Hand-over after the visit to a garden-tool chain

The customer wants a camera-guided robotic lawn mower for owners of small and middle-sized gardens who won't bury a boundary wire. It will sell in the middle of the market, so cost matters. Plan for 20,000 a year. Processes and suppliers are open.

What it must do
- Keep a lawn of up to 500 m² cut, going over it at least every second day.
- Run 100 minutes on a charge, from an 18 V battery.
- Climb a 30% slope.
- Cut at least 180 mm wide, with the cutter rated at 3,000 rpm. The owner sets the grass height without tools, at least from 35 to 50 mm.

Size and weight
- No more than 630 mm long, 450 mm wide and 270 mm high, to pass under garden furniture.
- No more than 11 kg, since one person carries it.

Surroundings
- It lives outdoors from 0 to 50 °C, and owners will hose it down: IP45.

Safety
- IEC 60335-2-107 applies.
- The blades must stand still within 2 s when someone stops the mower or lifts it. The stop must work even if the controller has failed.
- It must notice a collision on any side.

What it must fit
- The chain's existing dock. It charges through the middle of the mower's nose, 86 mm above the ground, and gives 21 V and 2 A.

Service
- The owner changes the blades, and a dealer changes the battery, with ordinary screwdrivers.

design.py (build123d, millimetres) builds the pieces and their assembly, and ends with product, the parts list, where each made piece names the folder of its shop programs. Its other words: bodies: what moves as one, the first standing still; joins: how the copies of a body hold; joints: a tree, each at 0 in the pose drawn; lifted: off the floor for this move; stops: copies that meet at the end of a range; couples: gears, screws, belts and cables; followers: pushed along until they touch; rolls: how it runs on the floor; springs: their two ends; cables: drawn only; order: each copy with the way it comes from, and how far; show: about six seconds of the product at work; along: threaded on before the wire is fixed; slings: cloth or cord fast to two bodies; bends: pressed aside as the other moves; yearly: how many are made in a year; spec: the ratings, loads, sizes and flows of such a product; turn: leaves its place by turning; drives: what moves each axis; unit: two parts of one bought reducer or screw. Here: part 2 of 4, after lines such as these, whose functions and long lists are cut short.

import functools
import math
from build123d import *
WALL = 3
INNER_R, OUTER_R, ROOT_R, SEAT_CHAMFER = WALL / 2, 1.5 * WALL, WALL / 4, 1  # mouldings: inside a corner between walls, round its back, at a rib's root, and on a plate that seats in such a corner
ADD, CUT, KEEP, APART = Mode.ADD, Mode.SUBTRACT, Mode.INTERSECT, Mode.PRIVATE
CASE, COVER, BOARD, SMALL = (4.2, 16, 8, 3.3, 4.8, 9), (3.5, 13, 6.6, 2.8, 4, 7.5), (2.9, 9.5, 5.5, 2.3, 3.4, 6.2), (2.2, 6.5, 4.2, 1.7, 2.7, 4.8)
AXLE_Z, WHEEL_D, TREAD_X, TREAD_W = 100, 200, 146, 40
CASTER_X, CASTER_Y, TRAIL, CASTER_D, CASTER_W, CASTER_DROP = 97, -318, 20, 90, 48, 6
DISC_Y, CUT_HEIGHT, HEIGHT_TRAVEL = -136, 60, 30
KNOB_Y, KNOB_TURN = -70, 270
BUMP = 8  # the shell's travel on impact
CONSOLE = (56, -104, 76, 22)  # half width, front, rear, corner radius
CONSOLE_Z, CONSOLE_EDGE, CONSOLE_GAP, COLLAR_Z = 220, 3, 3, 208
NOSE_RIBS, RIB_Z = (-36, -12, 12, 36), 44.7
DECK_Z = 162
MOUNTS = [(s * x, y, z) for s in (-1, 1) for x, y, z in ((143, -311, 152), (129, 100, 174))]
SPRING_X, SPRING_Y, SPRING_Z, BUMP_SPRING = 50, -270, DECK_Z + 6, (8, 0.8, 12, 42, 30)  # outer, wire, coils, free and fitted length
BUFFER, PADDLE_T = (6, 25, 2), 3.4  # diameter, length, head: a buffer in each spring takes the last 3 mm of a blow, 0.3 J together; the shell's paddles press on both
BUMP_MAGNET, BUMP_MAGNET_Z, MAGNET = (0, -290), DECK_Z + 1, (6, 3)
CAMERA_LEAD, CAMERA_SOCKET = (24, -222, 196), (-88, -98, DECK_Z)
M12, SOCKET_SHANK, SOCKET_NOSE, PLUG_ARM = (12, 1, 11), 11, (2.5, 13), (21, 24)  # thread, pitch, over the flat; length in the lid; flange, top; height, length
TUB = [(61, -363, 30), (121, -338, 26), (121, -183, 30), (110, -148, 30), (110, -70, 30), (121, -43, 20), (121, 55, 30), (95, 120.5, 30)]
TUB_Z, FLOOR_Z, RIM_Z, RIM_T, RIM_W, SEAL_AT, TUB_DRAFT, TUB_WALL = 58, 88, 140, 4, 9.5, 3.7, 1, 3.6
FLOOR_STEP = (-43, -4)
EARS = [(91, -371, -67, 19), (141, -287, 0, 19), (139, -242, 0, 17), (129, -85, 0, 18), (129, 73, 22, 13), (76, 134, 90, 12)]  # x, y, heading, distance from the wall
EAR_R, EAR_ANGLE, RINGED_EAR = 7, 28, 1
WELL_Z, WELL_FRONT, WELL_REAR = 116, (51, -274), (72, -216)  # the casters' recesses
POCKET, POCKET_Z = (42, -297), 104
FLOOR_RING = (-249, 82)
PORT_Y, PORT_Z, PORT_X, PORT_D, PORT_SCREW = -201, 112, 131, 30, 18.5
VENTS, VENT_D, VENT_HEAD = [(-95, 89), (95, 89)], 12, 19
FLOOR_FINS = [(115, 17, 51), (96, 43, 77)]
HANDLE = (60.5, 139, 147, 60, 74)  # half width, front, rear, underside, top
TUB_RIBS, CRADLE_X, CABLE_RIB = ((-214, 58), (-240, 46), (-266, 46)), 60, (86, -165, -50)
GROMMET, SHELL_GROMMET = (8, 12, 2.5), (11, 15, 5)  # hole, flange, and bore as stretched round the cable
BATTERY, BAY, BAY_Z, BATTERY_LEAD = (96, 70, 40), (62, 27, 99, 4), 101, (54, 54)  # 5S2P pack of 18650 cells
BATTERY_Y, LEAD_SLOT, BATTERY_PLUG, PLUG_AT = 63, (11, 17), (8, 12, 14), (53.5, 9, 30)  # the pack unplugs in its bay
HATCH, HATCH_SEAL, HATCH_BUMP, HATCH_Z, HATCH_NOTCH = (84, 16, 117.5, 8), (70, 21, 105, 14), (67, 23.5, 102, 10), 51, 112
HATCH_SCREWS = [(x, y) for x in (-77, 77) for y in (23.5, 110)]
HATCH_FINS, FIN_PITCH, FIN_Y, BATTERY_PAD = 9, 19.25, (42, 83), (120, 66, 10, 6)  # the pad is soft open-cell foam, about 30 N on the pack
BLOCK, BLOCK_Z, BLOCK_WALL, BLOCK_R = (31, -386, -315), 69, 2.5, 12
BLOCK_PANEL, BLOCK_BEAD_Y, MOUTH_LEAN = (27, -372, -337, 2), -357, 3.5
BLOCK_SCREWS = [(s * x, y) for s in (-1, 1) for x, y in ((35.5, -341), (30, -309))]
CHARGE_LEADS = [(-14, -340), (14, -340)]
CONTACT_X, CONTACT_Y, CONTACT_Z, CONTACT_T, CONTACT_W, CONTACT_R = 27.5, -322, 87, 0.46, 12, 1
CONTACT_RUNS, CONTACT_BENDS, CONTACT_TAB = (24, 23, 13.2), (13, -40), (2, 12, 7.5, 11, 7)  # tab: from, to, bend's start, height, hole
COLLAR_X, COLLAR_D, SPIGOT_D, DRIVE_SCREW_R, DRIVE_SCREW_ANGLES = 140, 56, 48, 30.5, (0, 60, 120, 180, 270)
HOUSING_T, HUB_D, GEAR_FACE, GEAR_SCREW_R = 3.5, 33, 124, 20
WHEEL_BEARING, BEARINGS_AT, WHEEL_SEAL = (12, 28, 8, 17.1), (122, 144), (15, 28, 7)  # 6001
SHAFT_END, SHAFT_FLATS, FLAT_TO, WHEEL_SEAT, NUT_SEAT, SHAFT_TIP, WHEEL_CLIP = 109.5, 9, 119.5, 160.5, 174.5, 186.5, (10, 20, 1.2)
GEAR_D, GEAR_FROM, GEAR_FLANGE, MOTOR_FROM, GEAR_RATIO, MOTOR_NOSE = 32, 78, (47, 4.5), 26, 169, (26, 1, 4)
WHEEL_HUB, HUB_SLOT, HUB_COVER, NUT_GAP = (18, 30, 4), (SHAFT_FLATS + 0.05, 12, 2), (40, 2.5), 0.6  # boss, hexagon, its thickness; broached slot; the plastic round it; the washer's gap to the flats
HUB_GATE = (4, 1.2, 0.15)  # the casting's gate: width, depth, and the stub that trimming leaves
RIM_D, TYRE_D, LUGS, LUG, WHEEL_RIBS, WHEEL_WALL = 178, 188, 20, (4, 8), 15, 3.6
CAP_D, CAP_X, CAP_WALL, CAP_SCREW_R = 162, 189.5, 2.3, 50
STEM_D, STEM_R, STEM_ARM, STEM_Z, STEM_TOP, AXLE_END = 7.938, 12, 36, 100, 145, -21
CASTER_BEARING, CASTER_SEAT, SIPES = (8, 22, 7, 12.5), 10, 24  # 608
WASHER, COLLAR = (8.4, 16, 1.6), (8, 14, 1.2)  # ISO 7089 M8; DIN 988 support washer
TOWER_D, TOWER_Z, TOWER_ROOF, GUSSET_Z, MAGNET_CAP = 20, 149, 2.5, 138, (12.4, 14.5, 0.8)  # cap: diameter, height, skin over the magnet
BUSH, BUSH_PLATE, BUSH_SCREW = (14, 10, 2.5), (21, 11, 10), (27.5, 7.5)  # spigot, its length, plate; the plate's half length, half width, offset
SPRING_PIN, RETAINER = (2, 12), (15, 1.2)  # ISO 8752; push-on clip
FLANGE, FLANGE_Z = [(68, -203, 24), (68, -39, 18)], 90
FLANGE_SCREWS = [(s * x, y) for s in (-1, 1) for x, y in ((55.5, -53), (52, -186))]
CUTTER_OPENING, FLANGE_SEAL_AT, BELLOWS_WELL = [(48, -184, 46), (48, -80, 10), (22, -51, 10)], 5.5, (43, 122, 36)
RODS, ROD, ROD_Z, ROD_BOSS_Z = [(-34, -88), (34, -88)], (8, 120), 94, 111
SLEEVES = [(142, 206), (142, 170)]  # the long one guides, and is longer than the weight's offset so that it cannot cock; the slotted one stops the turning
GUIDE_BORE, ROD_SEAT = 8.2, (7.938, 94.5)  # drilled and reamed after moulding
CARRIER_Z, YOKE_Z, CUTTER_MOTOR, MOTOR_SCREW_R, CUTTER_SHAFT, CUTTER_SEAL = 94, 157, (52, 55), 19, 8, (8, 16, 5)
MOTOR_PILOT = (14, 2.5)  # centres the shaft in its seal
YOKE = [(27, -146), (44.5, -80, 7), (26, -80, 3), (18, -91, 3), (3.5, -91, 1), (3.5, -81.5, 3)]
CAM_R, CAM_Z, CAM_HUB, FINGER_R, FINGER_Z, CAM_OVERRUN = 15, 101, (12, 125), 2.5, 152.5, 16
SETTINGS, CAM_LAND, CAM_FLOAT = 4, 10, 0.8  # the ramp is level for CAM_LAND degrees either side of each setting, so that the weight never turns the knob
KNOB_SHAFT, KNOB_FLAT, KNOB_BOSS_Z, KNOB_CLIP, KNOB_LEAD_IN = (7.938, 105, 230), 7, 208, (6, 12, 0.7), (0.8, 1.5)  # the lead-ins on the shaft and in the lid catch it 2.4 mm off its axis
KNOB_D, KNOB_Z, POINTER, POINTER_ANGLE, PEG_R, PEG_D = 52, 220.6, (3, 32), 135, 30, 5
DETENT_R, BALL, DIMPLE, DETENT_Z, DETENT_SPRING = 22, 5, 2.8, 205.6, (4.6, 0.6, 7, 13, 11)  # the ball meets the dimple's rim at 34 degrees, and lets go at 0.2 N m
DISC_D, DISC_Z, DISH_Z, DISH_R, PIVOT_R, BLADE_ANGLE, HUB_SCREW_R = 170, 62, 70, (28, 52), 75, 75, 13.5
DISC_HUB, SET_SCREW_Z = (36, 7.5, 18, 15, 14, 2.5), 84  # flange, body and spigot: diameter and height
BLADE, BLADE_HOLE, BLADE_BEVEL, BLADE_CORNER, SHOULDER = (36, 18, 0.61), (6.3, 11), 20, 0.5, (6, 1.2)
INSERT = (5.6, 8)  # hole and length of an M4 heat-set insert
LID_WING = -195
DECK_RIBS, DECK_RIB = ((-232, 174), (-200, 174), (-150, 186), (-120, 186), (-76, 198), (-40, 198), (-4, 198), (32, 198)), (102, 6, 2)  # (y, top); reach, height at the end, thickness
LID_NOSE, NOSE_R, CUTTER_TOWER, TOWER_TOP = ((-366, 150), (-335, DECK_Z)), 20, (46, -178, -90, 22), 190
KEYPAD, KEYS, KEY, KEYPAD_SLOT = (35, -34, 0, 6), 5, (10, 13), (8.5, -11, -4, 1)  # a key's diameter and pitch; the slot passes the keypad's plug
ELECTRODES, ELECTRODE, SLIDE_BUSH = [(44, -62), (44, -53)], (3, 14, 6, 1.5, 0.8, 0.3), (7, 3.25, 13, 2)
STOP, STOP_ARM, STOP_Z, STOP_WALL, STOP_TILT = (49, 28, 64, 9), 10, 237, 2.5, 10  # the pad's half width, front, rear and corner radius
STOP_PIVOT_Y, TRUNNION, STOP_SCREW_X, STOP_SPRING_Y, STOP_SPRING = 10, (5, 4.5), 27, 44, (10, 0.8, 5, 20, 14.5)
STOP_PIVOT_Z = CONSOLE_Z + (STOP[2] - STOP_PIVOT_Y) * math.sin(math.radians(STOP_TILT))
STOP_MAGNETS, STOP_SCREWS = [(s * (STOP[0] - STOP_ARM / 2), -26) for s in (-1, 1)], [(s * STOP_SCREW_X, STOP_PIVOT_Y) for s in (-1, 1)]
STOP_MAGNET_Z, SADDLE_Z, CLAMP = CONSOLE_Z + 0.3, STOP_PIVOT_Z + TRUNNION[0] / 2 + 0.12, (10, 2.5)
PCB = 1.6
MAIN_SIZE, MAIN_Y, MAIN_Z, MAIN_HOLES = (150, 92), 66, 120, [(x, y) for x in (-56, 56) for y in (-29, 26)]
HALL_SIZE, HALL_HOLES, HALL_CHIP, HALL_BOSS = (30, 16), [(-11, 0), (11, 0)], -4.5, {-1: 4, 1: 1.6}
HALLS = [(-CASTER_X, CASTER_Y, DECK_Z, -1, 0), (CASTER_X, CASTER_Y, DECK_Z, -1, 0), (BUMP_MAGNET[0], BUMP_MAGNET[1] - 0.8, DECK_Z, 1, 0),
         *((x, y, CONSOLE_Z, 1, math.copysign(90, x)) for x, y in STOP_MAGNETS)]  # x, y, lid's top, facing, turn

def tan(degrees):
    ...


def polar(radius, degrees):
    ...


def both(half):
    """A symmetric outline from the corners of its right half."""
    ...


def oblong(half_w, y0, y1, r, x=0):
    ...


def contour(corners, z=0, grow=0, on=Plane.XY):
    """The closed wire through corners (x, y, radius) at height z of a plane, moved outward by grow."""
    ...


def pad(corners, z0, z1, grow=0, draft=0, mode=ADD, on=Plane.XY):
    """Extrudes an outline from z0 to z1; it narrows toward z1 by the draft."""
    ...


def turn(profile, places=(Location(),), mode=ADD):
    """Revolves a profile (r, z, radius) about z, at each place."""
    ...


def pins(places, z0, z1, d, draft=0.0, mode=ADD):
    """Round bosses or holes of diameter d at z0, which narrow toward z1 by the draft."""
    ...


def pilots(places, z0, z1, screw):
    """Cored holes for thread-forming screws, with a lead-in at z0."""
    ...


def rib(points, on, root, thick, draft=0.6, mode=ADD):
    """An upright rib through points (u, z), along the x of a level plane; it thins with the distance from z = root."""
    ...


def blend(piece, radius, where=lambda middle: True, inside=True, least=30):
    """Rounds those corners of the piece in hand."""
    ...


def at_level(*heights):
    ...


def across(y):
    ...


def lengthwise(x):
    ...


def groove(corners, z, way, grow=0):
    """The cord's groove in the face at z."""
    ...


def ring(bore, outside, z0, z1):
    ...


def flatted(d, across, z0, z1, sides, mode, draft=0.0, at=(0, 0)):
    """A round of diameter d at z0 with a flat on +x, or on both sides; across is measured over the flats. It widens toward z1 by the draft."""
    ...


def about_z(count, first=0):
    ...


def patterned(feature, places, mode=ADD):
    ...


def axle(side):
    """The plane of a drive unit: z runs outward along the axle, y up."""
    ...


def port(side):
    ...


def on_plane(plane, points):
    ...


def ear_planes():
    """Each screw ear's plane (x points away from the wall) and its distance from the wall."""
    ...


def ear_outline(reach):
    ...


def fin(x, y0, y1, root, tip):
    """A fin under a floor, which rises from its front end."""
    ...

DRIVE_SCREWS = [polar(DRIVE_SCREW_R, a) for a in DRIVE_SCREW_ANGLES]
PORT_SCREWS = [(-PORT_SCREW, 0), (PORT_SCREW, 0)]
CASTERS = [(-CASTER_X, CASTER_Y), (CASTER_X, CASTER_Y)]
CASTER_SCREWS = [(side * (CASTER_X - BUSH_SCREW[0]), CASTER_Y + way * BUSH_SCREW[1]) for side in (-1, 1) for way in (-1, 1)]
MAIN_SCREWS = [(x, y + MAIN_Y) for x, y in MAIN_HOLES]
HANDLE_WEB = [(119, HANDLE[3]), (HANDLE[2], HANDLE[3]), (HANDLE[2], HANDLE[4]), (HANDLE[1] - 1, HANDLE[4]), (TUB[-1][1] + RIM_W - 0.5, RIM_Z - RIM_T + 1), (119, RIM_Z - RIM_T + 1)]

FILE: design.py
@functools.cache
def tub_body(wall):
    """The tub's outer form, or with wall the room inside it."""
    (y0, y1), seat, outer = FLOOR_STEP, wall * 1.4, wall * TUB_WALL / WALL
    with BuildPart() as body:
        pad(both(TUB), TUB_Z + outer, RIM_Z + wall, -outer * (1 - tan(TUB_DRAFT)), -TUB_DRAFT)
        with BuildPart(mode=CUT):
            pad([(-400, 20), (-400, FLOOR_Z), (y0, FLOOR_Z, 3), (2 * y1 - y0, 2 * TUB_Z - FLOOR_Z), (2 * y1 - y0, 20)], -140, 140, outer, on=Plane.YZ)
            for side in (-1, 1):
                pad(oblong(60, -400, WELL_FRONT[1], 11, side * (WELL_FRONT[0] + 60)), FLOOR_Z - 4, WELL_Z + wall, 1.2 + wall * 1.05, 17)
                loft([Face(contour(oblong(50, -310, WELL_REAR[1] - (z - FLOOR_Z) / 2, 0, side * (WELL_REAR[0] + 50 + (z - FLOOR_Z) / 7)), z, wall * 1.05)) for z in (FLOOR_Z - 4, WELL_Z + wall)], ruled=True)
            pad(oblong(POCKET[0], -400, POCKET[1], 4), FLOOR_Z - 4, POCKET_Z + wall, wall, 2)
            pad(both(FLANGE), FLOOR_Z - 10, FLANGE_Z + WALL + seat, 0.8 + wall, 2)
            pad(oblong(*HATCH), TUB_Z - 1, TUB_Z + WALL + seat, 0.5 + wall, 2)
            pad(oblong(*BAY), TUB_Z, BAY_Z + wall, wall, 1)
            pad([(HATCH_NOTCH - 4, TUB_Z - 5), (HATCH_NOTCH + 16, TUB_Z + 20), (HATCH_NOTCH + 16, TUB_Z - 5)], 2.5 - HANDLE[0], HANDLE[0] - 2.5, wall, on=Plane.YZ)
        if wall:
            blend(body, OUTER_R, lambda p: p.Z > BAY_Z or p.Y < FLANGE[0][1] - 2 * wall)
            blend(body, INNER_R, lambda p: p.Z < RIM_Z, inside=False)
        else:
            blend(body, INNER_R)
    return body.part


def handle_web(x):
    """A web of the handle, blended into a strip of the tub's rear wall."""
    top, wall = HANDLE_WEB[-1][1], TUB[-1][1] + (HANDLE[4] - TUB_Z) * tan(TUB_DRAFT)
    with BuildPart(mode=APART) as web:
        rib(HANDLE_WEB, lengthwise(x), top, 3.6)
        pad(oblong(4, wall - 1, wall, 0, x), HANDLE[4], top, 0, -TUB_DRAFT)
        blend(web, INNER_R, lambda p: wall + 0.3 < p.Y < wall + 1)
    return web.part


def make_tub():
    seat, y1 = FLANGE_Z + WALL, FLOOR_STEP[1]
    with BuildPart() as tub:
        add(tub_body(0))
        pad(both(TUB), RIM_Z, RIM_Z - RIM_T, RIM_W, 2)
        blend(tub, INNER_R, at_level(RIM_Z - RIM_T))
        with BuildPart():  # ears and their gussets
            for k, (plane, reach) in enumerate(ear_planes()):
                pad(ear_outline(reach), RIM_Z, RIM_Z - RIM_T, 0, 2, on=plane)
                for y, tip in ((-9, 2.5), (9, 2.5), *([] if k % len(EARS) else [(-3, 6.5), (3, 6.5)])):
                    rib([(-reach - WALL, RIM_Z - 2), (-tip, RIM_Z - 2), (-reach - 2, RIM_Z - 19), (-reach - WALL, RIM_Z - 19)], Plane(plane.from_local_coords((0, y)), plane.x_dir, (0, 0, 1)), RIM_Z - 2, 2.2, 1.2)
                if k % len(EARS) == RINGED_EAR:
                    turn([(r, RIM_Z - RIM_T + z) for r, z in ((4.4, 1), (4.6, -2), (6, -2), (6.2, 1))], [plane.origin])
        with BuildPart():  # collars of the drive units and side ports
            for side in (-1, 1):
                pins([axle(side).location], COLLAR_X, 119, COLLAR_D, -1)
                pins(on_plane(axle(side), DRIVE_SCREWS), COLLAR_X, 119, COVER[5] + 0.5, -1)
                pins([port(side).location], PORT_X, 119, PORT_D, -1)
                pins([port(side).location], PORT_X + 1, 122.5, PORT_D - 5, 1, CUT)
                pins(on_plane(port(side), PORT_SCREWS), PORT_X, 119, BOARD[5] + 1.5, -1)
        blend(tub, INNER_R, lambda p: abs(abs(p.X) - TUB[5][0]) < 2 and math.hypot(p.Y, p.Z - AXLE_Z) < DRIVE_SCREW_R + COVER[5] - 2)
        with BuildPart():  # handle, ring, fins and the frames round the caster bushes
            pad(oblong(HANDLE[0] - 1, *HANDLE[1:3], 0), HANDLE[4], HANDLE[3], -0.2, 1)
            for side in (-1, 1):
                add(handle_web(side * (HANDLE[0] - 1.25)))
                for x, y0, y1 in FLOOR_FINS:
                    fin(side * x, y0, y1, TUB_Z, TUB_Z - 7)
                plate = oblong(BUSH_PLATE[0], CASTER_Y - BUSH_PLATE[1], CASTER_Y + BUSH_PLATE[1], 2, side * (CASTER_X - BUSH_PLATE[2]))
                pad(plate, WELL_Z + 1, WELL_Z - BUSH[2], 2.1)
                pad(plate, WELL_Z + 1, WELL_Z - BUSH[2], 0.3, mode=CUT)
            pad(oblong(HANDLE[0] - 3, *HANDLE[1:3], 0), HANDLE[4], HANDLE[3] + WALL, -2.4, 1, CUT)
            turn([(FLOOR_RING[1] / 2 + r, FLOOR_Z + z) for r, z in ((-1.3, 1), (-0.8, -3), (0.8, -3), (1.3, 1))], [(0, FLOOR_RING[0])])
        add(tub_body(WALL), mode=CUT)
        with BuildPart():  # bosses and ribs inside
            turn([(0, WELL_Z + 1), (TOWER_D / 2 + 3, WELL_Z + 1), (TOWER_D / 2 + 3, WELL_Z + WALL), (TOWER_D / 2, WELL_Z + WALL, 1.5), (TOWER_D / 2 - 1, TOWER_Z + TOWER_ROOF, 2), (0, TOWER_Z + TOWER_ROOF)], CASTERS)
            for side in (-1, 1):
                gusset = lambda free, wall: [(free, WELL_Z + 1), (math.copysign(8, free), GUSSET_Z), (math.copysign(8, wall), GUSSET_Z), (wall, GUSSET_Z - 6), (wall, WELL_Z + 1)]
                rib(gusset(-34, 23), Plane((side * CASTER_X, CASTER_Y, 0), (side, 0, 0), (0, 0, 1)), WELL_Z + 1, 2.4)
                rib(gusset(34, -29), Plane((side * CASTER_X, CASTER_Y, 0), (0, 1, 0), (0, 0, 1)), WELL_Z + 1, 2.4)
            pins(CASTER_SCREWS, WELL_Z + 10.5, WELL_Z + 1, BOARD[5], -1)
            pins(HATCH_SCREWS, TUB_Z + 17, TUB_Z + WALL + 1, COVER[5], -1)
            pins(FLANGE_SCREWS, seat + 17, seat + 1, CASE[5], -1)
            pins(BLOCK_SCREWS, POCKET_Z + 14, POCKET_Z + 1, COVER[5], -1)
            pins(MAIN_SCREWS, MAIN_Z, BAY_Z + 1, BOARD[5], -1)
            for y, half in TUB_RIBS:
                pad(oblong(half, y - 0.9, y + 0.9, 0), FLOOR_Z + 11, FLOOR_Z + 1, 0, -1)
            for side in (-1, 1):
                pad(oblong(0.8, *CABLE_RIB[1:], 0, side * CABLE_RIB[0]), FLOOR_Z + 14, FLOOR_Z + 1, 0, -1)
                cradle = [(-30, AXLE_Z - 2), (-30, 80), (y1 + 1, TUB_Z + 1.5), (14, TUB_Z + 1.5), (14.5, TUB_Z + 5.5), (BAY[1] - 1.5, TUB_Z + 5.5), (BAY[1] - 1.5, AXLE_Z - 2)]
                rib(cradle, lengthwise(side * CRADLE_X), TUB_Z, 2.6)
                pins([axle(side).location], CRADLE_X - 2, CRADLE_X + 2, GEAR_D + 0.8, mode=CUT)
                for y in (BAY[1] + 16, BAY[2] - 16):
                    pad(oblong(6.7, y - 0.8, y + 0.8, 0, side * (BATTERY[0] / 2 + 7.5)), TUB_Z + 5, BAY_Z + 1, 0, -0.7)
        with BuildPart(mode=CUT):  # openings and holes
            pad(both(CUTTER_OPENING), seat + 6, seat - 1, 0.2, 2)
            pins([plane.origin for plane, _ in ear_planes()], RIM_Z + 1, RIM_Z - RIM_T - 1, CASE[4])
            mouth, bore, step = BUSH[0] / 2, MAGNET_CAP[0] / 2 + 0.1, WELL_Z + BUSH[1] + 1
            turn([(0, WELL_Z - 1), (mouth + 0.4, WELL_Z - 1), (mouth + 0.4, WELL_Z), (mouth + 0.05, WELL_Z + 0.6), (mouth - 0.05, step), (bore + 0.2, step + 0.5), (bore, TOWER_Z, ROOT_R), (0, TOWER_Z)], CASTERS)
            pins(VENTS, TUB_Z - 1, TUB_Z + WALL + 1, VENT_D)
            pins(CHARGE_LEADS, POCKET_Z - 1, POCKET_Z + WALL + 1, GROMMET[0])
            pad(oblong(LEAD_SLOT[0] / 2, BATTERY_LEAD[1] - LEAD_SLOT[1] / 2, BATTERY_LEAD[1] + LEAD_SLOT[1] / 2, 3, BATTERY_LEAD[0]), BAY_Z + WALL + 1, BAY_Z - 1, 0, 1)
            for side in (-1, 1):
                r = SPIGOT_D / 2 + 0.15
                turn([(0, 115), (r - 0.1, 115), (r + 0.1, COLLAR_X - 2.8), (r + 1.4, COLLAR_X - 2.8), (r + 1.45, COLLAR_X + 1), (0, COLLAR_X + 1)], [axle(side).location])
        pilots([p for side in (-1, 1) for p in on_plane(axle(side), DRIVE_SCREWS)], COLLAR_X, 120.5, COVER)
        pilots([p for side in (-1, 1) for p in on_plane(port(side), PORT_SCREWS)], PORT_X, PORT_X - 9, BOARD)
        pilots([*((x, y, TUB_Z + WALL) for x, y in HATCH_SCREWS), *((x, y, POCKET_Z) for x, y in BLOCK_SCREWS)], 0, 12, COVER)
        pilots(FLANGE_SCREWS, seat, seat + 15, CASE)
        pilots(CASTER_SCREWS, WELL_Z, WELL_Z + 8.2, BOARD)
        pilots(MAIN_SCREWS, MAIN_Z, BAY_Z + WALL, BOARD)
        groove(both(TUB), RIM_Z, -1, SEAL_AT)
        groove(both(CUTTER_OPENING), seat, 1, FLANGE_SEAL_AT)
        groove(oblong(*HATCH_SEAL), TUB_Z + WALL, 1)
    return tub.part


def hall_place(x, y, z, facing, angle):
    """A Hall board hangs under the lid with its switch at x, y, facing down or up toward its magnet."""
    return Location((x, y, z - WALL - HALL_BOSS[facing] - PCB / 2), (0, 0, angle)) * Rot(0, 90 - 90 * facing, 0) * Pos(0, -HALL_CHIP, -PCB / 2)


def hall_screws(halls=HALLS):
    """The ends of the bosses."""
    return [(hall_place(*hall) * Pos(*hole, PCB / 2)).position + Vector(0, 0, PCB / 2) for hall in halls for hole in HALL_HOLES]


@functools.cache
def lid_body(wall):
    # The lid's outer form, or with wall the room under it
    (y0, z0), (y1, z1) = LID_NOSE
    crest, foot = (INNER_R, OUTER_R) if wall else (OUTER_R, INNER_R)
    with BuildPart() as body:
        pad(both(TUB), RIM_Z - 2.5 - wall, DECK_Z - wall, 1 - TUB_WALL - wall, 2)
        pad([(2 * y0 - y1, 2 * z0 - z1), (2 * y1 - y0, 2 * z1 - z0), (2 * y0 - y1, 2 * z1 - z0)], -140, 140, wall, mode=CUT, on=Plane.YZ)
        fillet([edge for edge in body.edges() if abs((edge @ 0.5).X) < 0.1 and y0 + 10 < (edge @ 0.5).Y < 0], NOSE_R - wall)
        blend(body, crest, lambda p: p.Z > RIM_Z, inside=False)
        for outline, top, radius in ((CUTTER_TOWER, TOWER_TOP, crest), (CONSOLE, CONSOLE_Z, min(crest, CONSOLE_EDGE))):
            with BuildPart() as tower:
                pad(oblong(*outline), top - wall, DECK_Z - 10, -wall, -2)
                blend(tower, radius, at_level(top - wall), inside=False)
        blend(body, foot)
        for x, y, z in MOUNTS:
            pad(oblong(9.6, y - 9.6, y + BUMP + 9.6, 9.5, x), z - wall, RIM_Z - wall, -0.8 * wall, -1)
    return body.part


PEG_LEAD = math.degrees(math.asin((POINTER[0] + PEG_D / 2) / PEG_R))
DETENT = (0, KNOB_Y + DETENT_R)


def make_lid():
    knob, top = Pos(0, KNOB_Y), CONSOLE_Z
    with BuildPart() as lid:
        add(lid_body(0))
        with BuildPart():  # flange, ears and screw bosses
            pad(both(TUB), RIM_Z, RIM_Z + WALL, RIM_W)
            for plane, reach in ear_planes():
                pad(ear_outline(reach), RIM_Z, RIM_Z + WALL, on=plane)
            for x, y, _ in MOUNTS:
                pad(oblong(16, y - 11, LID_WING if y < 0 else y + BUMP + 11, 6, x - math.copysign(5, x)), RIM_Z, RIM_Z + WALL)
            pins([plane.origin for plane, _ in ear_planes()], RIM_Z + 1, RIM_Z + 16, CASE[5], 1)
        on_flange, on_mount = at_level(RIM_Z + WALL), lambda p: any(abs(p.X - x) < 11 and abs(p.Y - y - BUMP / 2) < 15 for x, y, _ in MOUNTS)
        blend(lid, INNER_R, lambda p: on_flange(p) and not on_mount(p))
        blend(lid, ROOT_R, on_flange)
        with BuildPart():  # ribs across the deck, which brace the two towers and let rain run off to the sides
            for y, z in DECK_RIBS:
                rib(both([(CONSOLE[0] + 4, z), (DECK_RIB[0], DECK_Z + DECK_RIB[1]), (DECK_RIB[0] + 1, DECK_Z - 1)]), across(y), DECK_Z - 1, DECK_RIB[2])
        add(lid_body(WALL), mode=CUT)
        with BuildPart():  # under the deck and the console
            pins([knob], KNOB_BOSS_Z, top - 1, 15, -1)
            pins([DETENT], DETENT_Z - 2, top - 1, 9.5, -1)
            pins(ELECTRODES, top - 9, top - 1, 7, -1)
            pins(hall_screws(), 0, HALL_BOSS[-1] + 1, SMALL[5], -1)
        blend(lid, ROOT_R, at_level(top - WALL))
        with BuildPart():  # the stop button's guard, saddles and bosses, the knob's pegs
            guard, seat = oblong(STOP[0], STOP_PIVOT_Y, *STOP[2:]), TRUNNION[0] / 2 + 0.12
            pad(guard, top - 1, top + 7, 3.4, 2)
            pad(guard, top + 7, top - 1, 1.4, 2, CUT)
            pad(oblong(CONSOLE[0], 0, STOP[1], 0), top + 7, top - 1, 0, 2, CUT)
            for side in (-1, 1):
                pad(oblong(1.3, STOP_PIVOT_Y - 7, STOP_PIVOT_Y + 7, 0, side * (STOP[0] - STOP_ARM - 1.5)), top - 1, SADDLE_Z, 0, 0.7)
            pad([(STOP_PIVOT_Y + y, STOP_PIVOT_Z + z, r) for y, z, r in ((-seat - 0.1, 4, 0), (-seat, -seat, seat - 0.02), (seat, -seat, seat - 0.02), (seat + 0.1, 4, 0))], -STOP[0], STOP[0], mode=CUT, on=Plane.YZ)
            pins(STOP_SCREWS, SADDLE_Z, top - 1, BOARD[5], -0.7)
            pins(hall_screws(HALLS[2:]), HALL_BOSS[1] + 1, HALL_BOSS[-1] + WALL, SMALL[5] + 0.6, 2)  # pips that keep these screw holes blind
            pins([DETENT], top - 1, top + 0.3, 8)
            pins([(0, STOP_SPRING_Y)], top - 1, top + 2, STOP_SPRING[0] - 2.2, 3)
            pins([knob * Pos(*polar(PEG_R, a)) for a in (POINTER_ANGLE - PEG_LEAD, POINTER_ANGLE + KNOB_TURN + PEG_LEAD)], top - 1, top + 3, PEG_D)
        with BuildPart():  # troughs that hold the bumper springs squeezed until the shell is on; its paddles drop into their slotted front walls
            end, brim = SPRING_Y + BUMP_SPRING[4] + BUFFER[2], SPRING_Z + BUMP_SPRING[0] / 2
            for x in (-SPRING_X, SPRING_X):
                pad(oblong(6.8, SPRING_Y - 3.2, end + 3, 0, x), DECK_Z - 1, brim, 0, 1)
                pad(oblong(4.3, SPRING_Y - 0.6, end, 0, x), DECK_Z - 1, brim, 0, -0.7, CUT)
                pad(oblong(PADDLE_T / 2 + 0.5, SPRING_Y - 5, SPRING_Y + 1, 0, x), DECK_Z - 1, brim, 0, -0.7, CUT)
                pad(oblong(1, SPRING_Y + BUMP + 3, end + 1, 0, x), DECK_Z - 1, SPRING_Z - BUMP_SPRING[0] / 2)
                rib([(end + 2, DECK_Z - 1), (end + 2, brim - 1), (end + 5.5, DECK_Z + 8), (end + 5.7, DECK_Z - 1)], lengthwise(x), DECK_Z - 1, 2.2)
        blend(lid, ROOT_R, lambda p: at_level(DECK_Z)(p) and abs(abs(p.X) - SPRING_X) < 8 and SPRING_Y - 5 < p.Y < end + 2.5)
        blend(lid, ROOT_R, lambda p: at_level(top)(p) and abs(p.X) < STOP[0] and abs(p.Y - STOP_PIVOT_Y) < 8)
        with BuildPart(mode=CUT):
            mouth = 4.1 + KNOB_LEAD_IN[1]
            turn([(0, KNOB_BOSS_Z - 1), (mouth, KNOB_BOSS_Z - 1), (mouth, KNOB_BOSS_Z), (4.1, KNOB_BOSS_Z + 2 * KNOB_LEAD_IN[1]), (4.1, top - 2.6), (5.6, top - 2.6), (5.6, top + 1), (0, top + 1)], [knob])
            pins([DETENT], DETENT_Z, top + 1, BALL + 0.2, -0.25)
            pins(ELECTRODES, top + 1, top - 10, ELECTRODE[0] + 0.1)
            flatted(M12[0] + 0.3, M12[2] + 0.3, DECK_Z + 1, DECK_Z - WALL - 1, 1, ADD, at=CAMERA_SOCKET[:2])
            pad(oblong(*KEYPAD_SLOT), top + 1, top - WALL - 1)
            for x, y, z in MOUNTS:
                wide = SLIDE_BUSH[0] / 2 + (0.2 if x < 0 else 0.8)
                pad(oblong(wide, y - SLIDE_BUSH[0] / 2, y + BUMP + SLIDE_BUSH[0] / 2, 3, x), z + 1, z - WALL - 1)
            patterned(pad(oblong(2.5, -0.6, 0.6, 0, POINTER[1] + 3.5), top - 0.5, top + 1, mode=APART), [knob * r for r in about_z(4, POINTER_ANGLE)])
        pilots([plane.origin for plane, _ in ear_planes()], RIM_Z, RIM_Z + 14, CASE)
        pilots(hall_screws(), 0, 5.8, SMALL)
        pilots(STOP_SCREWS, SADDLE_Z, SADDLE_Z - 11, BOARD)
    return lid.part


def make_battery_hatch():
    with BuildPart() as hatch:
        pad(oblong(*HATCH), TUB_Z, TUB_Z + WALL)
        chamfer(hatch.edges().group_by(Axis.Z)[-1], SEAT_CHAMFER)
        pad(oblong(*HATCH_BUMP), TUB_Z, HATCH_Z, 0, 30)
        blend(hatch, INNER_R)
        with BuildPart():
            for x in ((k - HATCH_FINS // 2) * FIN_PITCH for k in range(HATCH_FINS)):
                fin(x, *FIN_Y, *((HATCH_Z, RIB_Z) if abs(x) < HATCH_BUMP[0] else (TUB_Z, HATCH_Z)))
            for side in (-1, 1):
                pad(oblong(5.5, 86, 90, 1, side * (HATCH_BUMP[0] + 1.5)), TUB_Z + 1, TUB_Z - 3, 0, 10)
            turn([(3.8, TUB_Z + 1), (4, TUB_Z - 1.5), (5.2, TUB_Z - 1.5), (5.4, TUB_Z + 1)], HATCH_SCREWS)
        pad(oblong(*HATCH_BUMP), TUB_Z + WALL, HATCH_Z + WALL, -1.7, 30, CUT)
        blend(hatch, INNER_R, at_level(HATCH_Z + WALL))
        pad(oblong(HANDLE[0] - 2, HATCH_NOTCH, HATCH[2] + 5, 1), TUB_Z, TUB_Z + WALL, mode=CUT)
        pins(HATCH_SCREWS, TUB_Z, TUB_Z + WALL, COVER[4] + 0.3, mode=CUT)
    return hatch.part


def make_battery_pad():
    with BuildPart() as foam:
        pad(oblong(BATTERY_PAD[0] / 2, -BATTERY_PAD[1] / 2, BATTERY_PAD[1] / 2, BATTERY_PAD[3]), 0, BATTERY_PAD[2])
    return foam.part


def make_port_cap():
    with BuildPart() as cap:
        pins([(0, 0)], 0, 2.5, PORT_D)
        pad(oblong(PORT_SCREW + 3.8, -3.8, 3.8, 3.7), 0, 2.5)
        turn(ring(PORT_D - 8.6, PORT_D - 5.4, -3, 0))
        pins(PORT_SCREWS, 0, 2.5, BOARD[4], mode=CUT)
    return cap.part


def contact_plane(side):
    return Plane((side * CONTACT_X, CONTACT_Y, CONTACT_Z), (0, 0, -side), (-side, 0, 0))


def contact_seat(side):
    """Where a contact's tab lies on its boss."""
    return contact_plane(side).from_local_coords((CONTACT_TAB[2] + CONTACT_R + CONTACT_T * (side > 0), sum(CONTACT_TAB[:2]) / 2, CONTACT_TAB[4]))


def block_mouth(z):
    """The y of the charging block's mouth at height z."""
    return BLOCK[1] + 0.4 + (POCKET_Z - z) * tan(MOUTH_LEAN)


def make_charging_block():
    half, front, rear = BLOCK
    side_view = lambda wall: [(front - 5, BLOCK_Z + wall), (rear - wall, BLOCK_Z + wall, BLOCK_R - wall), (rear - wall + 0.6, POCKET_Z + 1), (front - 5, POCKET_Z + 1)]
    with BuildPart() as block:
        pad([(half, front), (half, rear + 5), (-half, rear + 5), (-half, front)], BLOCK_Z, POCKET_Z, -0.3, -0.7)
        pad(side_view(0), -40, 40, mode=KEEP, on=Plane.YZ)
        pad(oblong(half + 7, front, front + BLOCK_WALL, 0), BLOCK_Z, POCKET_Z, -0.3, -0.7)
        for side in (-1, 1):
            pad(oblong(3.5, front + 1, rear + 1, 0, side * (half + 2.5)), POCKET_Z - WALL, POCKET_Z)
        blend(block, BLOCK_WALL / 2, lambda p: p.Y < rear - 5 and abs(p.X) < half + 5)
        pad(oblong(*BLOCK_PANEL), BLOCK_Z + 1, BLOCK_Z - 0.6, 0, 10)
        pins([(side * (half - 1), BLOCK_BEAD_Y) for side in (-1, 1)], BLOCK_Z + 1, POCKET_Z - 1, 4.4, -0.7)
        for x, y in BLOCK_SCREWS:
            pad(oblong(4.3, y - 9, y + 4.3, 4, x) if y > rear else oblong(5.5, y - 5, y + 5, 4, x - math.copysign(1.2, x)), POCKET_Z - WALL, POCKET_Z)
        with BuildPart(mode=CUT) as channel:
            pad(oblong(half - BLOCK_WALL, front - 5, rear + 5, 0), BLOCK_Z, POCKET_Z, -0.3, -0.7)
            pad(side_view(BLOCK_WALL), -40, 40, mode=KEEP, on=Plane.YZ)
            blend(channel, BLOCK_WALL / 2, lambda p: p.Z < POCKET_Z - 1 and p.Y > front, inside=False)
        # The mouth's edge leans, so that the core shuts on the cavity without galling
        loft([Face(contour(both([(half - BLOCK_WALL + 1.5, front - 1), (half - BLOCK_WALL - 0.5, block_mouth(z))]), z)) for z in (BLOCK_Z - 1, POCKET_Z + 1)], ruled=True, mode=CUT)
        pad(oblong(22, front - 5, front + 12, 4), BLOCK_Z, BLOCK_Z + BLOCK_WALL + 1, mode=CUT)
        pins(BLOCK_SCREWS, POCKET_Z - WALL, POCKET_Z, COVER[4], mode=CUT)
        for x, y, z in map(contact_seat, (-1, 1)):
            pins([(x, y)], z, BLOCK_Z + 1, SMALL[5], -0.7)
            pilots([(x, y)], z, max(z - 14, BLOCK_Z + 1.4), SMALL)
    return block.part

def make_charging_contact():
    y0, y1, start, height, hole = CONTACT_TAB
    with BuildPart() as contact:
        at, heading = Vector(0, 0), 0
        for run, bend in zip(CONTACT_RUNS, (*CONTACT_BENDS, 0)):
            way, up = Vector(*polar(1, heading)), Vector(*polar(CONTACT_T, heading + 90))
            pad([tuple(p)[:2] for p in (at, at + way * run, at + way * run + up, at + up)], -CONTACT_W / 2, CONTACT_W / 2, on=Plane.YZ)
            at += way * run
            if bend:
                centre = at + up.normalized() * (CONTACT_R + CONTACT_T if bend > 0 else -CONTACT_R)
                cut = Face(Wire.make_polygon([(x, p.X, p.Y) for x, p in ((-CONTACT_W / 2, at), (CONTACT_W / 2, at), (CONTACT_W / 2, at + up), (-CONTACT_W / 2, at + up))]))
                revolve(cut, Axis((0, centre.X, centre.Y), (math.copysign(1, bend), 0, 0)), abs(bend))
                at, heading = centre + (at - centre).rotate(Axis.Z, bend), heading + bend
        inner, outer = start + CONTACT_R, start + CONTACT_R + CONTACT_T
        pad([(0, 0), (outer, 0, CONTACT_R + CONTACT_T), (outer, height), (inner, height), (inner, CONTACT_T, CONTACT_R), (0, CONTACT_T)], -y0, -y1, on=Plane.XZ)
        pins([Plane((0, (y0 + y1) / 2, hole), z_dir=(1, 0, 0)).location], start, outer + 1, SMALL[4], mode=CUT)
    return contact.part


# ---- Drive ----

GEAR_SCREWS = [polar(GEAR_SCREW_R, a) for a in (90, 210, 330)]
CAP_SCREWS = [polar(CAP_SCREW_R, a) for a in (0, 120, 240)]
TREAD_MID, SEAL_FROM = TREAD_X + TREAD_W / 2, BEARINGS_AT[1] + WHEEL_BEARING[2]
SHOULDER_X, THREAD_FROM, HUB_FOOT = NUT_SEAT - NUT_GAP, NUT_SEAT - NUT_GAP + 2, NUT_SEAT - WHEEL_WALL - WHEEL_HUB[2]
HOUSING_SEAT, HOUSING_END = WHEEL_BEARING[1] / 2 - 0.04, SEAL_FROM + WHEEL_SEAL[2]


def make_wheel_housing():
    # The seats of the bearings and the seal are bored after moulding
    hub, seat, spigot, face = HUB_D / 2, HOUSING_SEAT, SPIGOT_D / 2, COLLAR_X + HOUSING_T
    inner, end = BEARINGS_AT[0], HOUSING_END
    with BuildPart() as housing:
        turn([(0, inner), (hub - 0.4, inner), (hub, inner + 0.4), (hub + 0.2, COLLAR_X), (spigot - 2.7, COLLAR_X), (spigot - 2.5, GEAR_FACE), (spigot - 0.7, GEAR_FACE), (spigot - 0.15, GEAR_FACE + 1), (spigot, COLLAR_X),
              (COLLAR_D / 2, COLLAR_X), (COLLAR_D / 2 - 0.1, face), (hub + 0.5, face), (hub + 0.2, end), (0, end)])
        patterned(pad(oblong(5.5, -4.2, 4.2, 4.1, DRIVE_SCREW_R - 1.3), COLLAR_X, face, 0, 1.5, APART), [Rot(0, 0, a) for a in DRIVE_SCREW_ANGLES])
        pins(GEAR_SCREWS, GEAR_FACE, COLLAR_X + 1, 6.2, -1.2)
        patterned(pad(oblong(2, -2.6, 2.6, 0, GEAR_SCREW_R - 2.5), GEAR_FACE, COLLAR_X + 1, 0, -1, APART), about_z(3, 90))
        turn([(0, inner), (seat + 0.5, inner), (seat, inner + 0.5), (seat, inner + WHEEL_BEARING[2]), (seat - 1.5, inner + WHEEL_BEARING[2]), (seat - 1.3, BEARINGS_AT[1]), (seat, BEARINGS_AT[1]), (seat, end - 0.5), (seat + 0.5, end), (0, end)], mode=CUT)
        pins(DRIVE_SCREWS, COLLAR_X, face, COVER[4] + 0.2, mode=CUT)
        pilots(GEAR_SCREWS, GEAR_FACE, COLLAR_X, COVER)
    return housing.part


def shaft_profile():
    """The wheel shaft from its inner end to its M8 tip: (r, z)."""
    r, land, clip = WHEEL_BEARING[0] / 2, WHEEL_SEAL[0] / 2, BEARINGS_AT[0] - WHEEL_CLIP[2] - 0.1
    return [(r - 0.5, SHAFT_END), (r, SHAFT_END + 0.5), (r, clip), (WHEEL_CLIP[0] / 2, clip), (WHEEL_CLIP[0] / 2, clip + 1.3), (r, clip + 1.3), (r, SEAL_FROM), (land, SEAL_FROM), (land, WHEEL_SEAT - 0.8), (land - 0.3, WHEEL_SEAT),
            (r - 0.05, WHEEL_SEAT), (r - 0.05, SHOULDER_X - 0.3), (r - 0.35, SHOULDER_X), (3.1, SHOULDER_X), (3.1, THREAD_FROM), (4, THREAD_FROM), (4, SHAFT_TIP - 0.9), (3.1, SHAFT_TIP)]


def make_wheel_shaft():
    with BuildPart() as shaft:
        turn([(0, SHAFT_END), *shaft_profile(), (0, SHAFT_TIP)])
        for side in (-1, 1):
            for z0, z1 in ((SHAFT_END, FLAT_TO), (WHEEL_SEAT + 0.5, NUT_SEAT)):
                pad(oblong(2, -8, 8, 0, side * (SHAFT_FLATS / 2 + 2)), z0, z1, mode=CUT)
    return shaft.part


def rim_face():
    """The wheel's rim, crowned by its draft, from the inner side outward."""
    return [(RIM_D / 2 - 0.2, TREAD_X), (RIM_D / 2, TREAD_MID), (RIM_D / 2 - 0.2, TREAD_X + TREAD_W)]


def hub_body():
    """The hub's outer form: a boss with a hexagonal flange, which carries the torque into the plastic at 8 MPa."""
    (d, flats, t), r = WHEEL_HUB, WHEEL_HUB[0] / 2
    with BuildPart(mode=APART) as body:
        turn([(0, WHEEL_SEAT), (r - 0.25, WHEEL_SEAT), (r, HUB_FOOT, 1), (r + 2, HUB_FOOT), (r + 2, HUB_FOOT + t), (r, HUB_FOOT + t, 1), (r - 0.2, NUT_SEAT), (0, NUT_SEAT)])
        pad([(*polar(flats / math.sqrt(3), 30 + 60 * k), 1.5) for k in range(6)], HUB_FOOT, HUB_FOOT + t, 0, 3)
    return body.part


def hub_slot():
    return oblong(HUB_SLOT[0] / 2, -HUB_SLOT[1] / 2, HUB_SLOT[1] / 2, HUB_SLOT[2])


def hub_stub():
    """What trimming leaves of the casting's gate. The wheel's plastic closes round it."""
    width, depth, proud = HUB_GATE
    with BuildPart(mode=APART) as stub:
        pad(oblong(proud, -width / 2, width / 2, 0, WHEEL_HUB[1] / 2), HUB_FOOT, HUB_FOOT + depth)
    return stub.part


def make_wheel_hub():
    with BuildPart() as hub:
        add(hub_body())
        pad(hub_slot(), WHEEL_SEAT, NUT_SEAT, mode=CUT)
        pins([(0, 0)], WHEEL_SEAT, WHEEL_SEAT + 0.8, HUB_SLOT[1] + 0.7, 20, CUT)
    return hub.part


def make_wheel():
    inside, web, outer, cover = RIM_D / 2 - WHEEL_WALL, NUT_SEAT - WHEEL_WALL, TREAD_X + TREAD_W, HUB_COVER[0] / 2
    with BuildPart() as wheel:
        turn([(0, HUB_FOOT - HUB_COVER[1]), (cover, HUB_FOOT - HUB_COVER[1], 1), (cover + 0.2, web), (inside - 0.3, web, 1.5), (inside + 0.2, TREAD_X), *rim_face(), (inside + 0.2, outer), (inside, NUT_SEAT, 1.5), (0, NUT_SEAT)])
        patterned(rib([(cover - 3.2, web + 1), (cover - 3, WHEEL_SEAT + 1.5), (36, WHEEL_SEAT + 1.5), (44, TREAD_X + 4), (inside + 1, TREAD_X + 4), (inside + 1, web + 1)], across(0), web + 1, 2.4, mode=APART), about_z(WHEEL_RIBS))
        turn([(CAP_SCREW_R + r, z) for r, z in ((-1.2, web + 1), (-1, WHEEL_SEAT + 0.5), (1, WHEEL_SEAT + 0.5), (1.2, web + 1))])  # ring rib
        pins([r * Pos(CAP_SCREW_R, 0) for r in about_z(len(CAP_SCREWS))], WHEEL_SEAT - 0.5, web + 1, COVER[5], -1)
        add([hub_body(), hub_stub()], mode=CUT)
        pilots(CAP_SCREWS, NUT_SEAT, NUT_SEAT - 12.5, COVER)
    return wheel.part


def make_tyre():
    r, tip, (top, root) = TYRE_D / 2, math.sqrt((WHEEL_D / 2) ** 2 - (LUG[0] / 2) ** 2), LUG
    lug = [(-root / 2 - 0.3, 1 - r), (-top / 2, -tip), (top / 2, -tip), (root / 2 + 0.3, 1 - r)]
    with BuildPart() as tyre:
        turn([*rim_face(), (r - 0.2, TREAD_X + TREAD_W), (r, TREAD_MID), (r - 0.2, TREAD_X)])
        for way, first in ((-1, 0), (1, 180 / LUGS)):
            patterned(pad(lug, TREAD_MID, TREAD_MID + way * TREAD_W / 2, 0, 0.6, APART), about_z(LUGS, first))
    return tyre.part


def make_wheel_cap():
    r, back = CAP_D / 2, CAP_X - CAP_WALL
    with BuildPart() as cap:
        turn([(0, back), (r - 4.5, back), (r - CAP_WALL - 0.2, back - 2), (r - CAP_WALL + 0.2, NUT_SEAT), (r + 0.2, NUT_SEAT), (r, CAP_X - 2), (r - 3, CAP_X), (0, CAP_X)])
        pins(CAP_SCREWS, NUT_SEAT, back + 1, 12, -1)
        turn([(0, NUT_SEAT), (COVER[4] / 2, NUT_SEAT), (COVER[4] / 2, NUT_SEAT + 2.5), (4, NUT_SEAT + 2.5), (4.3, CAP_X), (0, CAP_X)], CAP_SCREWS, CUT)
        patterned(pad([(20, 0, 3), (66, -23, 5), (66, 23, 5)], back - 1, CAP_X, mode=APART), about_z(6, 30), CUT)
    return cap.part


# ---- Casters ----

STEM_PIN_Z, AXLE_PIN_X = WELL_Z + BUSH[1] + CASTER_DROP + SPRING_PIN[0] / 2, CASTER_SEAT + CASTER_BEARING[2] + COLLAR[2] + SPRING_PIN[0] / 2
STEM_PINS = [Location((0, 0, STEM_PIN_Z), (0, 90, 0)), Location((AXLE_PIN_X, TRAIL, CASTER_D / 2), (90, 0, 0))]  # the end of the drop, and the wheel's stop


def stem_path():
    return [Vector(p) for p in ((0, 0, STEM_TOP), (0, 0, STEM_Z), (STEM_ARM, 0, STEM_Z), (STEM_ARM, TRAIL, CASTER_D / 2), (AXLE_END, TRAIL, CASTER_D / 2))]


def make_caster_stem():
    with BuildPart() as stem:
        with BuildLine():
            FilletPolyline(*stem_path(), radius=STEM_R)
        with BuildSketch(Plane.XY.offset(STEM_TOP)):
            Circle(STEM_D / 2)
        sweep()
        pins(STEM_PINS, -STEM_D, STEM_D, SPRING_PIN[0], mode=CUT)
    return stem.part


def make_caster_wheel_half():
    r, side, seat, mouth, t = CASTER_D / 2, CASTER_W / 2, CASTER_BEARING[1] / 2 - 0.04, CASTER_SEAT + CASTER_BEARING[2], WALL
    studs, sockets = ([polar(0.6 * r, a + 180 * k) for k in (0, 1)] for a in (45, 135))
    with BuildPart() as half:
        turn([(r, 0), (r - 2, side, 10), (19, side, 2), (14, mouth), (seat + 0.4, mouth), (seat, mouth - 0.4), (seat, CASTER_SEAT), (9, CASTER_SEAT), (9, CASTER_SEAT - t), (seat + t, CASTER_SEAT - t), (seat + t + 0.3, mouth - t),
              (15.4, mouth - t), (20.4, side - t), (r - 2.2 - t, side - t, 7), (r - t - 0.3, 0)])
        pins(studs, 0, side - 2, 3.4, -0.7)
        pins(studs, 0, -3, 2.5, 1)
        pins(sockets, 0, side - 2, 5.4, -0.7)
        pins(sockets, 0, side - t, 2.6, 0.7, CUT)
        patterned(pad(oblong(2, -0.6, 0.6, 0, r + 0.9), 1.5, side, 0, -0.7, APART), about_z(SIPES, 90 / SIPES), CUT)
    return half.part


def make_caster_bush():
    # Two screws from below hold its plate, and with it the whole caster
    (d, length, t), (half, width, offset), bore = BUSH, BUSH_PLATE, STEM_D / 2 + 0.11
    with BuildPart() as bush:
        pad(oblong(half, -width, width, 2, -offset), 0, -t, 0, 1)
        turn([(0, 0), (d / 2 - 0.05, 0), (d / 2 - 0.14, length - 0.6), (d / 2 - 0.5, length), (0, length)])
        turn([(0, -t), (bore + 0.4, -t), (bore, 0.4 - t), (bore, 0), (bore + 0.1, length), (0, length)], mode=CUT)
        pins([(-BUSH_SCREW[0], way * BUSH_SCREW[1]) for way in (-1, 1)], 0, -t, BOARD[4], mode=CUT)
    return bush.part


CAP_Z = TOWER_Z - MAGNET_CAP[1]


def make_magnet_cap():
    # The stem's upper journal: it shuts the magnet in, and its crown carries the nose's weight against the tower's roof
    (d, height, skin), stem, magnet, depth = MAGNET_CAP, STEM_D / 2 - 0.05, MAGNET[0] / 2 - 0.05, STEM_TOP - CAP_Z
    with BuildPart() as cap:
        turn([(0, 0), (d / 2 + 0.15, 0), (d / 2, height - 1.2), (d / 2 - 0.6, height - 0.4), (3.5, height), (0, height)])
        turn([(0, 0), (stem + 0.55, 0), (stem + 0.1, 0.5), (stem, depth - 3), (stem, depth), (magnet + 0.035, depth), (magnet, height - skin), (0, height - skin)], mode=CUT)
    return cap.part


# ---- Cutter ----

HUB_SCREWS, PIVOTS = ([polar(r, BLADE_ANGLE + 120 * k) for k in range(3)] for r in (HUB_SCREW_R, PIVOT_R))
MOTOR_SCREWS = [polar(MOTOR_SCREW_R, 45 + 90 * k) for k in range(4)]
HUB_Z, MOTOR_Z, PAD_Z = DISH_Z + WALL, CARRIER_Z + WALL, CUT_HEIGHT + SHOULDER[1]


def make_cutter_flange():
    top, (well, roof, cuff), middle = FLANGE_Z + WALL, BELLOWS_WELL, [(0, DISC_Y)]
    with BuildPart() as flange:
        pad(both(FLANGE), FLANGE_Z, top)
        chamfer(flange.edges().group_by(Axis.Z)[-1], SEAT_CHAMFER)
        pins(middle, top, roof, 2 * (well + WALL), 1)
        blend(flange, OUTER_R, at_level(roof), inside=False)
        pins(RODS, top, ROD_BOSS_Z, ROD[0] + 6.5, 1)
        pins([(0, KNOB_Y)], top, CAM_Z - 0.5, CAM_HUB[0] + 5.5, 1)
        turn([(CAM_R - 0.2, top), (CAM_R + 2.2, top), (CAM_R + 2, CAM_Z), (CAM_R, CAM_Z)], [(0, KNOB_Y)])  # the cam stands on this ring, right under its load
        blend(flange, INNER_R, lambda p: math.hypot(p.X, p.Y - KNOB_Y) > CAM_R + WALL)
        blend(flange, ROOT_R, at_level(top))
        for side in (-1, 1):
            pad([(side * x, y) for x, y in ((17, -62), (18.5, -62), (29.5, -41), (28, -41))], FLANGE_Z + 1, FLANGE_Z - 2.5)
        turn([(0, FLANGE_Z), (well, FLANGE_Z), (well - 0.5, roof - WALL, INNER_R), (cuff, roof - WALL, ROOT_R), (cuff, roof - 8), (cuff - 2.4, roof - 8), (cuff - 2.2, roof), (0, roof)], middle, CUT)
        turn([(0, ROD_Z - 2), (3.55, ROD_Z - 2), (3.6, ROD_SEAT[1] - 0.2), (ROD_SEAT[0] / 2, ROD_SEAT[1]), (ROD_SEAT[0] / 2, ROD_BOSS_Z), (0, ROD_BOSS_Z)], RODS, CUT)
        pins([(0, KNOB_Y)], top, CAM_Z, CAM_HUB[0] + 0.3, -1, CUT)
        pins(FLANGE_SCREWS, FLANGE_Z, top, CASE[4] + 0.2, mode=CUT)
    return flange.part


def make_motor_carrier():
    # The cutter motor's cup, with a yoke that slides on the two rods and a finger that rides on the cam
    bore, pilot, top, middle = CUTTER_MOTOR[0] / 2 + 0.3, MOTOR_PILOT[0] / 2 + 0.05, YOKE_Z + WALL, Pos(0, DISC_Y)
    finger = [(0, KNOB_Y - CAM_R)]
    with BuildPart() as carrier:
        pins([middle], CARRIER_Z, top, 2 * (bore + 2.7), -0.6)
        pins([middle], CARRIER_Z, CARRIER_Z - CUTTER_SEAL[2], CUTTER_SEAL[1] + 5, 1)
        pad(both(YOKE), YOKE_Z, top)
        pins([middle], YOKE_Z, top, 2 * (bore + 5.2))
        blend(carrier, INNER_R, at_level(CARRIER_Z, YOKE_Z))
        for (x, y), (foot, head) in zip(RODS, SLEEVES):
            turn([(0, foot), (6.8, foot), (7, YOKE_Z), (7 - (head - YOKE_Z) * tan(0.7), head), (0, head)], [(x, y)])
            start = Vector(math.copysign(bore + 2.1, x), DISC_Y + 2)
            way, high = Vector(x, y) - start, min(head - 2, TOWER_TOP - 2 * WALL)
            rib([(0, top - 1), (0, top + 2), (way.length - 9, high), (way.length - 5.5, high), (way.length - 5.5, top - 1)], Plane(start, way, (0, 0, 1)), top - 1, 2.2)
        blend(carrier, ROOT_R, at_level(top))
        pins(finger, FINGER_Z, YOKE_Z, 2 * FINGER_R, -2)
        with Locations((*finger[0], FINGER_Z)):
            Sphere(FINGER_R, arc_size1=-90, arc_size2=0, align=(Align.CENTER, Align.CENTER, Align.MAX))
        pins([middle], MOTOR_Z, top, 2 * bore, -0.6, CUT)
        blend(carrier, INNER_R, at_level(MOTOR_Z))
        turn([(0, CARRIER_Z - CUTTER_SEAL[2]), (CUTTER_SEAL[1] / 2 - 0.04, CARRIER_Z - CUTTER_SEAL[2]), (CUTTER_SEAL[1] / 2 - 0.04, CARRIER_Z), (pilot, CARRIER_Z), (pilot, MOTOR_Z), (0, MOTOR_Z)], [middle], CUT)
        pins([middle * Pos(*p) for p in MOTOR_SCREWS], CARRIER_Z, MOTOR_Z, 4.5, mode=CUT)
        pins(RODS[:1], *SLEEVES[0], GUIDE_BORE, mode=CUT)
        for end in SLEEVES[1]:
            pad(oblong(GUIDE_BORE / 2 + 0.5, RODS[1][1] - GUIDE_BORE / 2, RODS[1][1] + GUIDE_BORE / 2, ROD[0] / 2, RODS[1][0]), YOKE_Z, end, 0, -0.6, CUT)
    return carrier.part


def cam_track():
    """The cam's top as (angle, height), from the highest setting down; the carrier's finger stands at 270 degrees."""
    pitch, drop, pieces = KNOB_TURN / (SETTINGS - 1), HEIGHT_TRAVEL / (SETTINGS - 1), 5
    ramps = [(k * pitch + CAM_LAND + (pitch - 2 * CAM_LAND) * n / pieces, drop * (k + n / pieces)) for k in range(SETTINGS - 1) for n in range(pieces + 1)]
    return [(270 - a, FINGER_Z - FINGER_R - fall) for a, fall in ((-CAM_OVERRUN, 0), *ramps, (KNOB_TURN + CAM_OVERRUN, HEIGHT_TRAVEL))]


def make_height_cam():
    # Three helical ramps between four level lands, which carry the motor carrier
    first, last, (hub, top) = 270 - KNOB_TURN - CAM_OVERRUN, 270 + CAM_OVERRUN, CAM_HUB
    with BuildPart() as cam:
        turn([(CAM_R - 1.8, CAM_Z), (CAM_R + 1.8, CAM_Z), (CAM_R + 1.1, 156), (CAM_R - 1.1, 156)])
        loft([Face(Wire.make_polygon([(*polar(r, a), z) for r, z in ((CAM_R - 4, CAM_Z - 1), (CAM_R + 4, CAM_Z - 1), (CAM_R + 4, high), (CAM_R - 4, high))])) for a, high in cam_track()], ruled=True, mode=KEEP)
        for a in (first, last):
            rib([(CAM_R - 4, CAM_Z), (CAM_R + 4, CAM_Z), (CAM_R + 4, 157), (CAM_R - 4, 157)], Plane.XY.rotated((0, 0, a)), 157, 1.8, 0.75, CUT)
        turn([(0, FLANGE_Z + WALL + 1), (hub / 2 - 0.1, FLANGE_Z + WALL + 1), (hub / 2, CAM_Z, ROOT_R), (CAM_R + 2.3, CAM_Z), (CAM_R + 2.2, CAM_Z + WALL), (hub / 2 + 0.7, CAM_Z + WALL), (hub / 2 + 0.4, top), (0, top)])
        blend(cam, ROOT_R, lambda p: at_level(CAM_Z + WALL)(p) and math.hypot(p.X, p.Y) < CAM_R - 1)
        flatted(KNOB_SHAFT[0] + 0.1, KNOB_FLAT + 0.1, KNOB_SHAFT[1] - CAM_FLOAT, top, 1, CUT, 0.55)
        pins([(0, 0)], FLANGE_Z + WALL, CAM_Z, hub - 5, 2, CUT)
    return cam.part


KNOB_GROOVE, KNOB_FLAT_TO = KNOB_BOSS_Z - KNOB_CLIP[2] - 0.2, CAM_HUB[1] + CAM_FLOAT


def make_knob_shaft():
    # Flats at both ends drive the cam from the knob. The lid locates the shaft, which floats in the cam
    d, z0, z1 = KNOB_SHAFT
    with BuildPart() as shaft:
        turn([(0, z0), (d / 2 - 0.5, z0), (d / 2, z0 + 0.5), (d / 2, z1 - KNOB_LEAD_IN[0]), (d / 2 - KNOB_LEAD_IN[0], z1), (0, z1)])
        turn(ring(KNOB_CLIP[0], d + 1, KNOB_GROOVE, KNOB_GROOVE + 0.8), mode=CUT)
        for a, b in ((z0, KNOB_FLAT_TO), (KNOB_Z, z1)):
            pad(oblong(1, -5, 5, 0, KNOB_FLAT - d / 2 + 1), a, b, mode=CUT)
        pins([(0, 0)], z1, z1 - 9, 4, mode=CUT)
        turn([(0, z1 - 13), (1.65, z1 - 12), (1.65, z1), (0, z1)], mode=CUT)
    return shaft.part


def make_height_knob():
    # Four dimples underneath take the detent ball, one for each cutting height
    top, along = KNOB_SHAFT[2] + WALL, Plane.XY.rotated((0, 0, POINTER_ANGLE))
    grip = oblong(20, -7, 7, 6.5)
    with BuildPart() as knob:
        pins([(0, 0)], KNOB_Z, KNOB_Z + WALL, KNOB_D)
        pad([(20, -POINTER[0]), (POINTER[1], -POINTER[0], 1), (POINTER[1], POINTER[0], 1), (20, POINTER[0])], KNOB_Z, KNOB_Z + WALL, on=along)
        pad(grip, KNOB_Z + 1, top, 0, 2, on=along)
        for side in (-1, 1):
            pad(oblong(5.2, -4.5, 4.5, 3.5, side * 12.2), KNOB_Z, top - 2.5, 0, 2, CUT, along)
        flatted(KNOB_SHAFT[0] + 0.1, KNOB_FLAT + 0.1, KNOB_SHAFT[2], KNOB_Z, 1, CUT, 0.55)
        pins([(0, 0)], KNOB_Z, top, 4.4, mode=CUT)
        pins([r * Pos(DETENT_R, 0) for r in about_z(SETTINGS)], KNOB_Z, KNOB_Z + 1.3, DIMPLE, 30, CUT)
    return knob.part


def make_disc_hub():
    # Held on the motor shaft's flat by a set screw; its spigot centres the disc
    flange, flange_h, body, height, spigot, spigot_h = DISC_HUB
    with BuildPart() as hub:
        turn([(CUTTER_SHAFT / 2, HUB_Z - spigot_h), (spigot / 2 - 0.45, HUB_Z - spigot_h), (spigot / 2 - 0.05, HUB_Z - spigot_h + 0.4), (spigot / 2 - 0.05, HUB_Z), (flange / 2, HUB_Z), (flange / 2, HUB_Z + flange_h), (body / 2, HUB_Z + flange_h),
              (body / 2, HUB_Z + height), (CUTTER_SHAFT / 2 + 0.4, HUB_Z + height), (CUTTER_SHAFT / 2, HUB_Z + height - 0.4)])
        pins(HUB_SCREWS, HUB_Z, HUB_Z + flange_h, 4, mode=CUT)
        pins([Plane((0, 0, SET_SCREW_Z), z_dir=(1, 0, 0)).location], 0, body, 4, mode=CUT)
    return hub.part


def make_cutting_disc():
    r, (dish, flat), spigot = DISC_D / 2, DISH_R, DISC_HUB[4] / 2
    with BuildPart() as disc:
        turn([(0, DISH_Z - 3), (spigot, DISH_Z - 3, 1), (spigot + 2, DISH_Z), (19, DISH_Z), (19.5, DISH_Z - 1), (dish, DISH_Z - 1, 5), (flat, DISC_Z, 5), (r - 5, DISC_Z), (r - 4, DISC_Z + 1), (r - 0.1, DISC_Z + 1, 1), (r, DISC_Z + 6), (r - 2.4, DISC_Z + 6),
              (r - 2.6, DISC_Z + WALL + 0.5), (flat + 0.5, DISC_Z + WALL, 5), (dish - 2, HUB_Z, 5), (spigot, HUB_Z), (spigot, DISH_Z), (0, DISH_Z)])
        turn([(0, PAD_Z), (5.3, PAD_Z), (5.9, DISC_Z + 1), (5.6, PAD_Z + INSERT[1] + 3), (0, PAD_Z + INSERT[1] + 3)], PIVOTS)
        pins(PIVOTS, PAD_Z, PAD_Z + INSERT[1] + 1, INSERT[0], mode=CUT)
        pins(HUB_SCREWS, DISH_Z - 1, HUB_Z, 4.5, mode=CUT)
    return disc.part


def make_blade():
    length, width, t = BLADE
    edge, land = t / tan(BLADE_BEVEL), width / 2
    with BuildPart() as blade:
        pad([(-land, 0), (land, 0), (land - edge, t), (edge - land, t)], -BLADE_HOLE[1], length - BLADE_HOLE[1], on=Plane.YZ)
        pad(oblong(length / 2, -land, land, BLADE_CORNER, length / 2 - BLADE_HOLE[1]), 0, t, mode=KEEP)
        pins([(0, 0)], 0, t, BLADE_HOLE[0], mode=CUT)
    return blade.part
